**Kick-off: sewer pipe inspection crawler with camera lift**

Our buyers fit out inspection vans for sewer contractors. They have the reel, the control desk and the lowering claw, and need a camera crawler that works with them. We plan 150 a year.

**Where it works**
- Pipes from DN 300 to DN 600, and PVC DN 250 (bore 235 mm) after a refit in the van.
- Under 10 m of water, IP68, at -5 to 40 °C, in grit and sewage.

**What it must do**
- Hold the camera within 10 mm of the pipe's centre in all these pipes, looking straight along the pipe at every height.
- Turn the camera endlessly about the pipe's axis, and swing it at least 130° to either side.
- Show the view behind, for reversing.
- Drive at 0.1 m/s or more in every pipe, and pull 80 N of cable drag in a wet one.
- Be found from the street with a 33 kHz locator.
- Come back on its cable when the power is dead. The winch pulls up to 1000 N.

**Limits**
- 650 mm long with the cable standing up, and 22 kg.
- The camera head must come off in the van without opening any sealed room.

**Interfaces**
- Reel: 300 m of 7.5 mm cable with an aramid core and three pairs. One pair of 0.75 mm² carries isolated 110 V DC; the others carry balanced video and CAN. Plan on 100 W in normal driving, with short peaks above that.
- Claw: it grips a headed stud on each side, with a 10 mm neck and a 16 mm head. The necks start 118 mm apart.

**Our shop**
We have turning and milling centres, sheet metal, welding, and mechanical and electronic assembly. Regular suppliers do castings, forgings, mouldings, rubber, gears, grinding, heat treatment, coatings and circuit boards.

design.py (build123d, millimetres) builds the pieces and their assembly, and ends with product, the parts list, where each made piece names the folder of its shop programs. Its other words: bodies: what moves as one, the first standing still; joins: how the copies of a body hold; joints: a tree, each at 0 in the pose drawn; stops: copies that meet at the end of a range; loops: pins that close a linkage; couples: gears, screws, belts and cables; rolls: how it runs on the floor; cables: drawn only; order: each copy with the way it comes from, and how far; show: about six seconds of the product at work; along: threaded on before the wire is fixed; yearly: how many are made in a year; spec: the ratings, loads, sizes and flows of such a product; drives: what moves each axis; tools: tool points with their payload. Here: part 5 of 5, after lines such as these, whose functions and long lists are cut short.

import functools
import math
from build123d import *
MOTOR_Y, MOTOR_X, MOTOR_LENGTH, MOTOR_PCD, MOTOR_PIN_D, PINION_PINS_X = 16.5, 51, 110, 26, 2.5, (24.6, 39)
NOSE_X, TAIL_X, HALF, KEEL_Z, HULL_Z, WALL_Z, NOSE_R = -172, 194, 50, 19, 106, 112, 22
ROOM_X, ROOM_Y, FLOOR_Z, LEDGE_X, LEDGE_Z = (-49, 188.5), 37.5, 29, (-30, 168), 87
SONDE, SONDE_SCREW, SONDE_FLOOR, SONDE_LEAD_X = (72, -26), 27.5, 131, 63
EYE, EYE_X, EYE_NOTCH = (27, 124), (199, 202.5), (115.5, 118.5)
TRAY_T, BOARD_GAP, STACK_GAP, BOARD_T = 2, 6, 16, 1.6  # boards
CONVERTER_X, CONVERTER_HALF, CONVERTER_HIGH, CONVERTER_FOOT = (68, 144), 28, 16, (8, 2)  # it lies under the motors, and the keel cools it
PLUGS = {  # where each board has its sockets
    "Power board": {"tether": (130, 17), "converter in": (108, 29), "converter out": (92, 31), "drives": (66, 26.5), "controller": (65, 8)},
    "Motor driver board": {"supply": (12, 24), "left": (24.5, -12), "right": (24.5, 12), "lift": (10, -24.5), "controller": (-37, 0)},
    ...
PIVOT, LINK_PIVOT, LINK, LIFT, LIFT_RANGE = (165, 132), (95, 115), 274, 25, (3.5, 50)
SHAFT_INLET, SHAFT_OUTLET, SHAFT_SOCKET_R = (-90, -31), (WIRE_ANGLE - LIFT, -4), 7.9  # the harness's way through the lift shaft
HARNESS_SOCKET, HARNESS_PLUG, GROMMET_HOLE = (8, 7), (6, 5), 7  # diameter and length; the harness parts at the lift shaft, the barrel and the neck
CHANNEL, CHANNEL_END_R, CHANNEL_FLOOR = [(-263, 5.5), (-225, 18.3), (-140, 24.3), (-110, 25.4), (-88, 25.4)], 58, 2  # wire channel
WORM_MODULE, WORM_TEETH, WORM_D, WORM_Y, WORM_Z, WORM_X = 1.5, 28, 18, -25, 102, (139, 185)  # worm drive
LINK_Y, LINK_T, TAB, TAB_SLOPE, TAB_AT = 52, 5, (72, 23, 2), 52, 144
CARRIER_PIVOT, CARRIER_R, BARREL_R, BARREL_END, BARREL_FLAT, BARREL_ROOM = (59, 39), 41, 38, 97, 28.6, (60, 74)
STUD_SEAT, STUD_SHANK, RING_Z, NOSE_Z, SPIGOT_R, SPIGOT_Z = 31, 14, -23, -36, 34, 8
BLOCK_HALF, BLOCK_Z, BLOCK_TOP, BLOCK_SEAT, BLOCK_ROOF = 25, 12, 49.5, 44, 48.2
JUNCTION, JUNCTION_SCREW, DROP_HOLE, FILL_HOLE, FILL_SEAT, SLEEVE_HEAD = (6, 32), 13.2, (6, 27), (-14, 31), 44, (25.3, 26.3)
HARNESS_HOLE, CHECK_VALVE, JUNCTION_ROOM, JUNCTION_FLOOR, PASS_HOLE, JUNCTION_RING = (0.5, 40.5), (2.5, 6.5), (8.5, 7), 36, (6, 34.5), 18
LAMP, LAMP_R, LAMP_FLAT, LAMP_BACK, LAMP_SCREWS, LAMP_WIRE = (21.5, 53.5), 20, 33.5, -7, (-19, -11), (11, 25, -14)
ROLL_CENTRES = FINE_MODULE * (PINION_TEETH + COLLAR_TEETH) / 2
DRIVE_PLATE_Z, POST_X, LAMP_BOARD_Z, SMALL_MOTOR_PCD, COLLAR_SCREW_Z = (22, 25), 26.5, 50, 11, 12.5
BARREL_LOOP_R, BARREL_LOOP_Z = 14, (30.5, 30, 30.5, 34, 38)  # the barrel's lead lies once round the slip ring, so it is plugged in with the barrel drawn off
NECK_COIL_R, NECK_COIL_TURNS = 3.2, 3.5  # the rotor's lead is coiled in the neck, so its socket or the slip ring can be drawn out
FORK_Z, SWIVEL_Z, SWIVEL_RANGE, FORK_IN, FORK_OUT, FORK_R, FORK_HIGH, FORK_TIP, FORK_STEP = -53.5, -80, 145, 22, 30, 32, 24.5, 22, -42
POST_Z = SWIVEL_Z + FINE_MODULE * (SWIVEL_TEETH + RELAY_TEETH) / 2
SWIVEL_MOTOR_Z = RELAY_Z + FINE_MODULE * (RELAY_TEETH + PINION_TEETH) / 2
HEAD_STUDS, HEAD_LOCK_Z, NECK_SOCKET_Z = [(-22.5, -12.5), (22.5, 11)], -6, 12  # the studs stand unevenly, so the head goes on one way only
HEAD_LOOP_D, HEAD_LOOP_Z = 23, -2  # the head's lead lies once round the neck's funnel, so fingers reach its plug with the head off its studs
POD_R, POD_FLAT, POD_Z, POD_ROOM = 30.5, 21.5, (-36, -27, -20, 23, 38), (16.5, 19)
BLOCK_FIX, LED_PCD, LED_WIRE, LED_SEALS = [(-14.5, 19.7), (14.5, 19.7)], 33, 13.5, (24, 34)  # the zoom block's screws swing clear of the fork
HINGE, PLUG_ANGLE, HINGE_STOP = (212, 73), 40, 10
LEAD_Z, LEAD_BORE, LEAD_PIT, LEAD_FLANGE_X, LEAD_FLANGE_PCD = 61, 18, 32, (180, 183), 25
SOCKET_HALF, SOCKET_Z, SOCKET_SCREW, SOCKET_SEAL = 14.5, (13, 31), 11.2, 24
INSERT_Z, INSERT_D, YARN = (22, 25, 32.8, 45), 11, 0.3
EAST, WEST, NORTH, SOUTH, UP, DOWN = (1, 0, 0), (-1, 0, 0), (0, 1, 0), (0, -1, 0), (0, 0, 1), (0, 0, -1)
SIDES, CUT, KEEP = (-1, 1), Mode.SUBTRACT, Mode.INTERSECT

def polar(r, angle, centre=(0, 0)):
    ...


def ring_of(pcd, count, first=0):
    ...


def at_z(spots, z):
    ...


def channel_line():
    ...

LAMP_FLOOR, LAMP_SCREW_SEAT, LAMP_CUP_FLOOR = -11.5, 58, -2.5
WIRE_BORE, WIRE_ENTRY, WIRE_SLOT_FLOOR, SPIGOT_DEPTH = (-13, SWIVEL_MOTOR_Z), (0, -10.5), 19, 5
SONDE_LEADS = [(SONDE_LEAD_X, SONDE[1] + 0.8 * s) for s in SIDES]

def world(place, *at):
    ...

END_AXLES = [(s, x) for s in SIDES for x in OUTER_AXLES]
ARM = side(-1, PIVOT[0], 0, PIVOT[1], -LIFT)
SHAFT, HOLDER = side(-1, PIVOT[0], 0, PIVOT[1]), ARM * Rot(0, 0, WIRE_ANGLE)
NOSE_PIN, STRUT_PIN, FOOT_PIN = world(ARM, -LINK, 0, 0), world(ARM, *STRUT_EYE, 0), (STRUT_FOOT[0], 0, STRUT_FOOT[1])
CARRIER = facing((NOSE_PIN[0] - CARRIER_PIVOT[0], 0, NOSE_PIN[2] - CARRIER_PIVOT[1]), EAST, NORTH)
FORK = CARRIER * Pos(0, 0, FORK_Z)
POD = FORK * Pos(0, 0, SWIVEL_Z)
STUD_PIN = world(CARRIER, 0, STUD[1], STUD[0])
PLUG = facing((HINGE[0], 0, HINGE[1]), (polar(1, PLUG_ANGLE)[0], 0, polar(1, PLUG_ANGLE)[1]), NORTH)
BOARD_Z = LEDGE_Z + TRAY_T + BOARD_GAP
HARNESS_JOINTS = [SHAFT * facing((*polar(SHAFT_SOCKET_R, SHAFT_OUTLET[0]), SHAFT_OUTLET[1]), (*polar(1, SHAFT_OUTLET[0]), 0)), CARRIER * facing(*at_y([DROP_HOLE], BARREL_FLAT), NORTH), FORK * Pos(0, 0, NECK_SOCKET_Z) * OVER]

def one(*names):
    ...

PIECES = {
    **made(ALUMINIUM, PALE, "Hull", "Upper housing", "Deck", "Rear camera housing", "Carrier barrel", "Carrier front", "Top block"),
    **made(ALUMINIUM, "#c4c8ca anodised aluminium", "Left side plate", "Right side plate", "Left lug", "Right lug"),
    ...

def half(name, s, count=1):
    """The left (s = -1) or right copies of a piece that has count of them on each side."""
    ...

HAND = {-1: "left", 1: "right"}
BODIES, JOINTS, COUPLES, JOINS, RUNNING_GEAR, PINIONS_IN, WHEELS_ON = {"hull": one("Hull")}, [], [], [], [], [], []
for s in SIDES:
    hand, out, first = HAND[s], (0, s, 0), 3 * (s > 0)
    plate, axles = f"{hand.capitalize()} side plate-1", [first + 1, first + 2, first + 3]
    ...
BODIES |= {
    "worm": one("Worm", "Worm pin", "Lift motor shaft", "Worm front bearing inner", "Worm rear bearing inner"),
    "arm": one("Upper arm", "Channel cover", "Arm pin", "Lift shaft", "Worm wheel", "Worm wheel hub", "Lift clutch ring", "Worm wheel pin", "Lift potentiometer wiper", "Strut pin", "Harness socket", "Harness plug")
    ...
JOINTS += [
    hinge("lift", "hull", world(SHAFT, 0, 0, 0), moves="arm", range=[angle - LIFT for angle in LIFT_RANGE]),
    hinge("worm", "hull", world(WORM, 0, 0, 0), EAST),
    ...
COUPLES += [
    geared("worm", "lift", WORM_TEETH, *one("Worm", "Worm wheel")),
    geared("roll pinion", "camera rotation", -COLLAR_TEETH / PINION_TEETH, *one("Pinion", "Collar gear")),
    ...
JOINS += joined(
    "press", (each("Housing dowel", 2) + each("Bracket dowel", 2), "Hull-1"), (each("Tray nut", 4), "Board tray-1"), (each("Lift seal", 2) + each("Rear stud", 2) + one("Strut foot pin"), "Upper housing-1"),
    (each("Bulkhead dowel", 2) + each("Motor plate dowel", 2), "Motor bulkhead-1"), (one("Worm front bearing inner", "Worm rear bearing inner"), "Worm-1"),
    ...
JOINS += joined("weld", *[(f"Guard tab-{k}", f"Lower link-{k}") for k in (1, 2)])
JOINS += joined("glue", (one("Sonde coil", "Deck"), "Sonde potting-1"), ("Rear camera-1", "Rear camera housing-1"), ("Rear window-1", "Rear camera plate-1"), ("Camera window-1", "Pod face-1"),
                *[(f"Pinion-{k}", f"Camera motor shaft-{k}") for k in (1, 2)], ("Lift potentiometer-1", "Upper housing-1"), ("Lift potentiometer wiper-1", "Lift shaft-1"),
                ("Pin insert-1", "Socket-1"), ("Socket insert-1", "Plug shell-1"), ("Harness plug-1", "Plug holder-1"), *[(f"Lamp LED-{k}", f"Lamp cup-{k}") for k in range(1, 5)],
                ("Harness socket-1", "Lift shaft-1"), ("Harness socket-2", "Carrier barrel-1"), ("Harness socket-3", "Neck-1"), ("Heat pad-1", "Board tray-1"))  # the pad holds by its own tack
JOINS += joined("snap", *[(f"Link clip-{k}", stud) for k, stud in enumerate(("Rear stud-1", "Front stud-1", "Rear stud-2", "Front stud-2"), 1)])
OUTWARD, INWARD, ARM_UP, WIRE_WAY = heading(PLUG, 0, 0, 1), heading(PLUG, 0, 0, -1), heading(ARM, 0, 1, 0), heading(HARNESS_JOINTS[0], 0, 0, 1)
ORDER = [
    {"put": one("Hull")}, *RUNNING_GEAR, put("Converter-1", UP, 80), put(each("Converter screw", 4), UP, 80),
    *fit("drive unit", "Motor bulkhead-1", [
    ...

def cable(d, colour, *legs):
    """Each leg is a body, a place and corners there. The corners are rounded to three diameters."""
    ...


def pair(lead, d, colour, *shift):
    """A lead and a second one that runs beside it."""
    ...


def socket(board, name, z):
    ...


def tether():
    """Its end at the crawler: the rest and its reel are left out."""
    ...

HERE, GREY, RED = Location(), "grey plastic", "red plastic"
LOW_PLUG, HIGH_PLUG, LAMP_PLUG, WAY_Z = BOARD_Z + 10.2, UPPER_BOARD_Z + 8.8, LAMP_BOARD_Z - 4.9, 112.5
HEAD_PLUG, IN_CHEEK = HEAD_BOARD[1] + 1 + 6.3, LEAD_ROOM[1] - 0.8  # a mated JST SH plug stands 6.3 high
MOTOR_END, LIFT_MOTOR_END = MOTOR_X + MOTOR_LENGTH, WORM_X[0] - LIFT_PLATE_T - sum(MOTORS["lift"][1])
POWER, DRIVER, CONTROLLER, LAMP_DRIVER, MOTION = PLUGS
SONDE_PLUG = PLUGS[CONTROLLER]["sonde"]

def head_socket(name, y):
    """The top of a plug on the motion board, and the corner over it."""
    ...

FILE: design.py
def hinge_lead():
    """From the socket to the power board's right-angle socket. Between grommet and gland it hangs free, and keeps its length as the plug swings."""
    (x, y), z, rise = PLUGS[POWER]["tether"], BOARD_Z + BOARD_T + 3.7, MOTOR_END + 2.5
    lead = cable(4, "black rubber", ("hull", HERE, (TAIL_X, 0, LEAD_Z), (rise, 0, LEAD_Z), (rise, y, z), (x + 6, y, z)))
    return {**lead, "through": [["plug", list(world(PLUG, 0, 0, z)), list(INWARD)] for z in (INSERT_Z[1] + 1, SOCKET_Z[0])] + lead["through"]}


def converter_lead(name, low_y, high_y):
    """It rises behind the motors."""
    x, rise, low = PLUGS[POWER][name][0], MOTOR_END + 3.5, FLOOR_Z + 9
    return cable(3, RED, ("hull", HERE, (CONVERTER_X[1], low_y, low), (rise, low_y, low), (rise, high_y, LOW_PLUG), (x + 14, high_y, LOW_PLUG), socket(POWER, name, LOW_PLUG)))


def drive_leads(s, lane):
    """They rise in a lane between the tray and the lift motor."""
    x, y = PLUGS[DRIVER][HAND[s]]
    way = lambda start, z, aside, end: ("hull", HERE, (start, s * MOTOR_Y + aside, z), (start - 12, s * 14 + aside, 83.5), (85, lane + aside, 83.5), (67, lane + aside, 83.5), (52, lane + aside, LOW_PLUG), (x, y + end, LOW_PLUG))
    return cable(2.5, RED, way(MOTOR_END - 14, 81.9, -2.1, -5)), cable(1.6, GREY, way(MOTOR_END - 3, 80.2, 0, 5))


def lamp_lead(s, bar):
    """From the lamp on the side s of the upper (1) or lower (-1) bar."""
    x, y, z = s * LAMP_WIRE[0], bar * LAMP_WIRE[1], LAMP_WIRE[2]
    inward = [(s * LAMP[0], bar * (LAMP[1] - 8), RING_Z - LAMP_CUP_FLOOR), (s * LAMP[0], bar * (LAMP[1] - 8), z), (x, bar * (LAMP[1] - 8), z), (x, y, z), (x, y, BLOCK_Z - 1.5)]
    past = [(s * 15, 14.6, BLOCK_Z - 1.5), (s * 15, 14.6, 30), (s * 19, -9, 32)] if bar > 0 else [(s * 19, -18, BLOCK_Z), (s * 19, -18, 29)]
    across = [(0, -11, 33), (-14, -11, 36)] if bar > 0 else [(-8, -14, 36), (12, -14, 38)]
    return cable(1.2, RED, ("carrier", CARRIER, *inward, *past, *across * (s == bar), socket(LAMP_DRIVER, "upper" if bar > 0 else "lower", LAMP_PLUG)))


def neck_lead():
    """From the slip ring's rotor to the back of the neck's socket."""
    start, end, steps = DRIVE_PLATE_Z[1] - 9, FORK_Z + NECK_SOCKET_Z + HARNESS_SOCKET[1], round(8 * NECK_COIL_TURNS)
    return cable(1.4, GREY, ("fork", CARRIER, *[(*polar(NECK_COIL_R, 45 * k), start + (end - start) * k / steps) for k in range(steps + 1)]))


def pod_lead(d, y, *inside):
    return cable(d, GREY, ("fork", FORK, *head_socket("pod", 1.5 + y), (IN_CHEEK, 5.6 + y, POST_Z), (IN_CHEEK, y, SWIVEL_Z)), ("pod", POD, *inside))


CABLES = [
    tether(),
    hinge_lead(),
    converter_lead("converter in", 22, 26),
    converter_lead("converter out", 26, 33.5),
    cable(3, RED, ("hull", HERE, socket(POWER, "drives", LOW_PLUG), (40, 30, LOW_PLUG), (26, 30, LOW_PLUG), socket(DRIVER, "supply", LOW_PLUG))),
    cable(2.5, GREY, ("hull", HERE, socket(POWER, "controller", BOARD_Z + 7.6), socket(POWER, "controller", HIGH_PLUG), socket(CONTROLLER, "supply", HIGH_PLUG))),
    cable(1.2, GREY, ("hull", HERE, socket(DRIVER, "controller", BOARD_Z + 8.2), (-43.7, 0, BOARD_Z + 8.2), (-43.7, 0, HIGH_PLUG - 0.6), socket(CONTROLLER, "drivers", HIGH_PLUG - 0.6))),  # flat
    # each motor has a red lead for its winding and clutch, and a grey one for its encoder
    *drive_leads(-1, -10), *drive_leads(1, -5),
    *[cable(d, colour, ("hull", HERE, (LIFT_MOTOR_END, WORM_Y, WORM_Z + 4 * s), (48, WORM_Y, WORM_Z + 4 * s), (38, -30, LOW_PLUG + s), (26, -30, LOW_PLUG + s), (PLUGS[DRIVER]["lift"][0] + 4 * s, PLUGS[DRIVER]["lift"][1], LOW_PLUG)))
      for s, d, colour in ((-1, 2, RED), (1, 1.6, GREY))],
    *[cable(1.1, colour, ("hull", HERE, (*at, SONDE_FLOOR + 1), (*at, HIGH_PLUG - 1), (SONDE_PLUG[0] + s, SONDE_PLUG[1] + 0.6 * s, HIGH_PLUG - 0.6)))
      for s, at, colour in zip(SIDES, SONDE_LEADS, (RED, "black plastic"))],
    *pair(cable(1.2, GREY, ("hull", HERE, (158, 25.5, 122), (158, 34.3, 122), (155, 34.3, WAY_Z), (70, 34.3, WAY_Z), (58, 29.5, WAY_Z), (42, 29.5, HIGH_PLUG), (14, 29.5, HIGH_PLUG), socket(CONTROLLER, "potentiometer", HIGH_PLUG - 0.4))),
          1, "black plastic", 1, 0, 1.1),  # the potentiometer and its end switches
    cable(2, GREY, ("hull", HERE, (EYE_X[0] - 15, 28.5, EYE[1]), (177, 28.5, EYE[1]), (171, 27.5, WAY_Z + 1), (62, 27, WAY_Z + 1), (46, 26, HIGH_PLUG), socket(CONTROLLER, "rear camera", HIGH_PLUG - 0.2))),
    cable(2.5, "black plastic", ("hull", HERE, socket(CONTROLLER, "harness", HIGH_PLUG), (46, 19, HIGH_PLUG), (62, 23, 110.5), (90, 31, 110.5), (PIVOT[0], 31, 110.5)),
          ("arm", SHAFT, (*polar(-3, SHAFT_INLET[0]), SHAFT_INLET[1]), (*polar(-1.2, SHAFT_OUTLET[0]), SHAFT_OUTLET[1] - 3.5))),
    cable(2.5, "black plastic", ("arm", HARNESS_JOINTS[0], (0, 0, HARNESS_PLUG[1])), ("arm", ARM, *at_z(channel_line()[:0:-1], SHAFT_OUTLET[1]), (*CHANNEL[0], 0), (-LINK, 0, 0)),
          ("carrier", CARRIER, *[(*HARNESS_HOLE, z) for z in (48, 40)], *[(DROP_HOLE[0], y, DROP_HOLE[1]) for y in (43.3, BARREL_FLAT + HARNESS_PLUG[1])])),
    cable(2.5, "black plastic", ("carrier", CARRIER, *[(DROP_HOLE[0], y, DROP_HOLE[1]) for y in (BARREL_FLAT - HARNESS_SOCKET[1], 18)], *[(*polar(BARREL_LOOP_R, -60 * k), z) for k, z in enumerate(BARREL_LOOP_Z)],
                                 socket(LAMP_DRIVER, "harness", LAMP_BOARD_Z - 7.2))),
    *[lamp_lead(s, bar) for bar in SIDES for s in SIDES],
    *pair(cable(1.2, RED, ("carrier", CARRIER, (0, 7.2 - ROLL_CENTRES, 69), (0, -15.2, 66), (0, -15.2, LAMP_PLUG), socket(LAMP_DRIVER, "motor", LAMP_PLUG))), 1.2, GREY, 0, 1.3, 0),
    cable(1.5, GREY, ("carrier", CARRIER, (-2, 1, DRIVE_PLATE_Z[1] + 18.7), socket(LAMP_DRIVER, "slip ring", LAMP_PLUG))),
    neck_lead(),

    cable(1.4, GREY, ("fork", FORK, (0, 0, NECK_SOCKET_Z - HARNESS_PLUG[1]), (0, 0, 4), *at_z(ring_of(HEAD_LOOP_D, 6, -30)[:5], HEAD_LOOP_Z), (*WIRE_ENTRY, -0.5),
                      (*WIRE_ENTRY, WIRE_BORE[1]), (8, *WIRE_BORE), (WIRE_SLOT_FLOOR + 2, *WIRE_BORE), (IN_CHEEK, -1.5, SWIVEL_MOTOR_Z), *head_socket("slip ring", -1.5)[::-1])),
    *pair(cable(1.1, RED, ("fork", FORK, *[(x, 2.5, SWIVEL_MOTOR_Z) for x in (18, IN_CHEEK)], *head_socket("motor", 2)[::-1])), 1.1, GREY, 0, 0, -1.2),
    pod_lead(1.4, -1.2, (11, -1.2, 0)),
    *pair(pod_lead(0.7, 0.2, (LED_WIRE, 0.2, 0), (LED_WIRE, -0.8, POD_Z[1] + 4)), 0.7, "black plastic", 0, 0, 1.6),
]

product = {
    "name": "Sewer pipe inspection crawler robot with camera lift",
    "yearly": 150,
    "pieces": PIECES,
    "bodies": BODIES,
    "joins": JOINS,
    "joints": JOINTS,
    "stops": [{"joint": "cable hinge", "at": at, "between": one("Socket block", "Hinge stop pin")} for at in (-PLUG_ANGLE, 90 - PLUG_ANGLE)]
    + [{"joint": "lift", "at": LIFT_RANGE[1] - LIFT, "between": one("Upper arm", "Upper housing")}]  # at its lowest the carrier lies down in the hull's trough
    + [{"joint": "camera swivel", "at": s * SWIVEL_RANGE, "between": one("Swivel stop pin", "Fork")} for s in SIDES],
    "loops": [{"between": [f"{HAND[s]} link", "carrier"], "at": [STUD_PIN[0], s * (LINK_Y + LINK_T / 2), STUD_PIN[2]], "axis": list(NORTH)} for s in SIDES]
    + [{"between": ["gas spring rod", "hull"], "at": list(FOOT_PIN), "axis": list(NORTH)}],
    "couples": COUPLES,
    "rolls": {"along": list(WEST), "wheels": [[f"{HAND[s]} {'rear' if x > 0 else 'front'} wheel", f"Large tyre-{k}"] for k, (s, x) in enumerate(END_AXLES, 1)]},
    "drives": [
        # each motor turns its middle axle, and gears turn the outer two at the same speed; the side's 206:1 and 0.2 m/s are stated at its rear wheel
        *[{"joint": f"{HAND[s]} rear wheel", "by": half("Drive motor", s) + half("Drive motor shaft", s), "rated": 5, "peak": 8.8, "speed": 186} for s in SIDES],
        {"joint": "lift", "by": one("Lift motor", "Lift motor shaft"), "rated": 15, "peak": 21, "speed": 5},  # the worm locks itself, and passes 49%; the gas spring adds about 7 N m; the wheel slips on its hub at 30 N m
        {"joint": "camera rotation", "by": one("Camera motor", "Camera motor shaft"), "rated": 0.7, "peak": 0.77, "speed": 30},
        {"joint": "camera swivel", "by": ["Camera motor-2", "Camera motor shaft-2"], "rated": 0.5, "peak": 0.6, "speed": 30},
    ],
    "tools": [{"on": "Camera window-1", "at": list(world(POD, 0, 0, POD_Z[0] + 1.2)), "payload_kg": 0}],
    # Rails, all from the tether's 110 V DC behind the 3.15 A fuse on the power board; 300 m of 0.75 mm2 pair drop 33 V at full load. The stop button and the insulation monitor are on the cable reel, and cut this supply.
    #   24 V, 8.3 A, from the isolated converter, so the crawler's ground floats: the two drive motors (2.1 A limit each) and the lift motor (0.9 A), each by a DRV8871 on the motor driver board,
    #     and the two drive clutches (0.25 A each) by a MOSFET there, in their motors' leads. Without power the clutches open, and the crawler can be winched back.
    #   12 V, 2 A, step-down on the power board: controller board, rear camera and sonde by their leads; behind a 2 A resettable fuse and through the harness in the arm, the lamp driver board with two AL8860
    #     for the four lamps and a DRV8871 for the rotation motor; behind a 1 A fuse and through the slip ring, the motion board with a DRV8871 for the swivel motor, the zoom camera and the LED ring.
    #   3.3 V, made on each board with a processor: the motors' encoders (in the motors' leads), the lift potentiometer with its end switches, a pressure sensor each in hull, carrier and head,
    #     the hull's tilt sensor, and the head's gravity sensor, which gives the rotation its zero. The swivel finds its zero at its stop.
    # On the controller board a switch takes the front or the rear camera's video, and a line driver puts it on the tether's pair, balanced; the third pair is the CAN link.
    "cables": CABLES,
    "order": ORDER,
    "show": [
        {"move": {"lift": -20}, "seconds": 0.8}, {"light": True, "seconds": 0.3}, {"move": {"roll": 300}, "seconds": 1.5}, {"move": {"lift": 22, "camera swivel": 70}, "seconds": 1.2},
        {"move": {"camera rotation": 360}, "seconds": 1.8}, {"move": {"lift": 0, "camera swivel": 0, "roll": 0, "cable hinge": -20}, "seconds": 1.2},
    ],
    "spec": {
        "grams": 18000,
        "volts": 110, "watts": 100, "ip": 68, "depth_m": 10, "use": "outdoor, wet", "celsius": [-5, 40],
        "loads": [{"in": "Hull-1", "bar": 1}, {"on": "Socket block-1", "newtons": 1000, "way": list(EAST)}],
    },
}
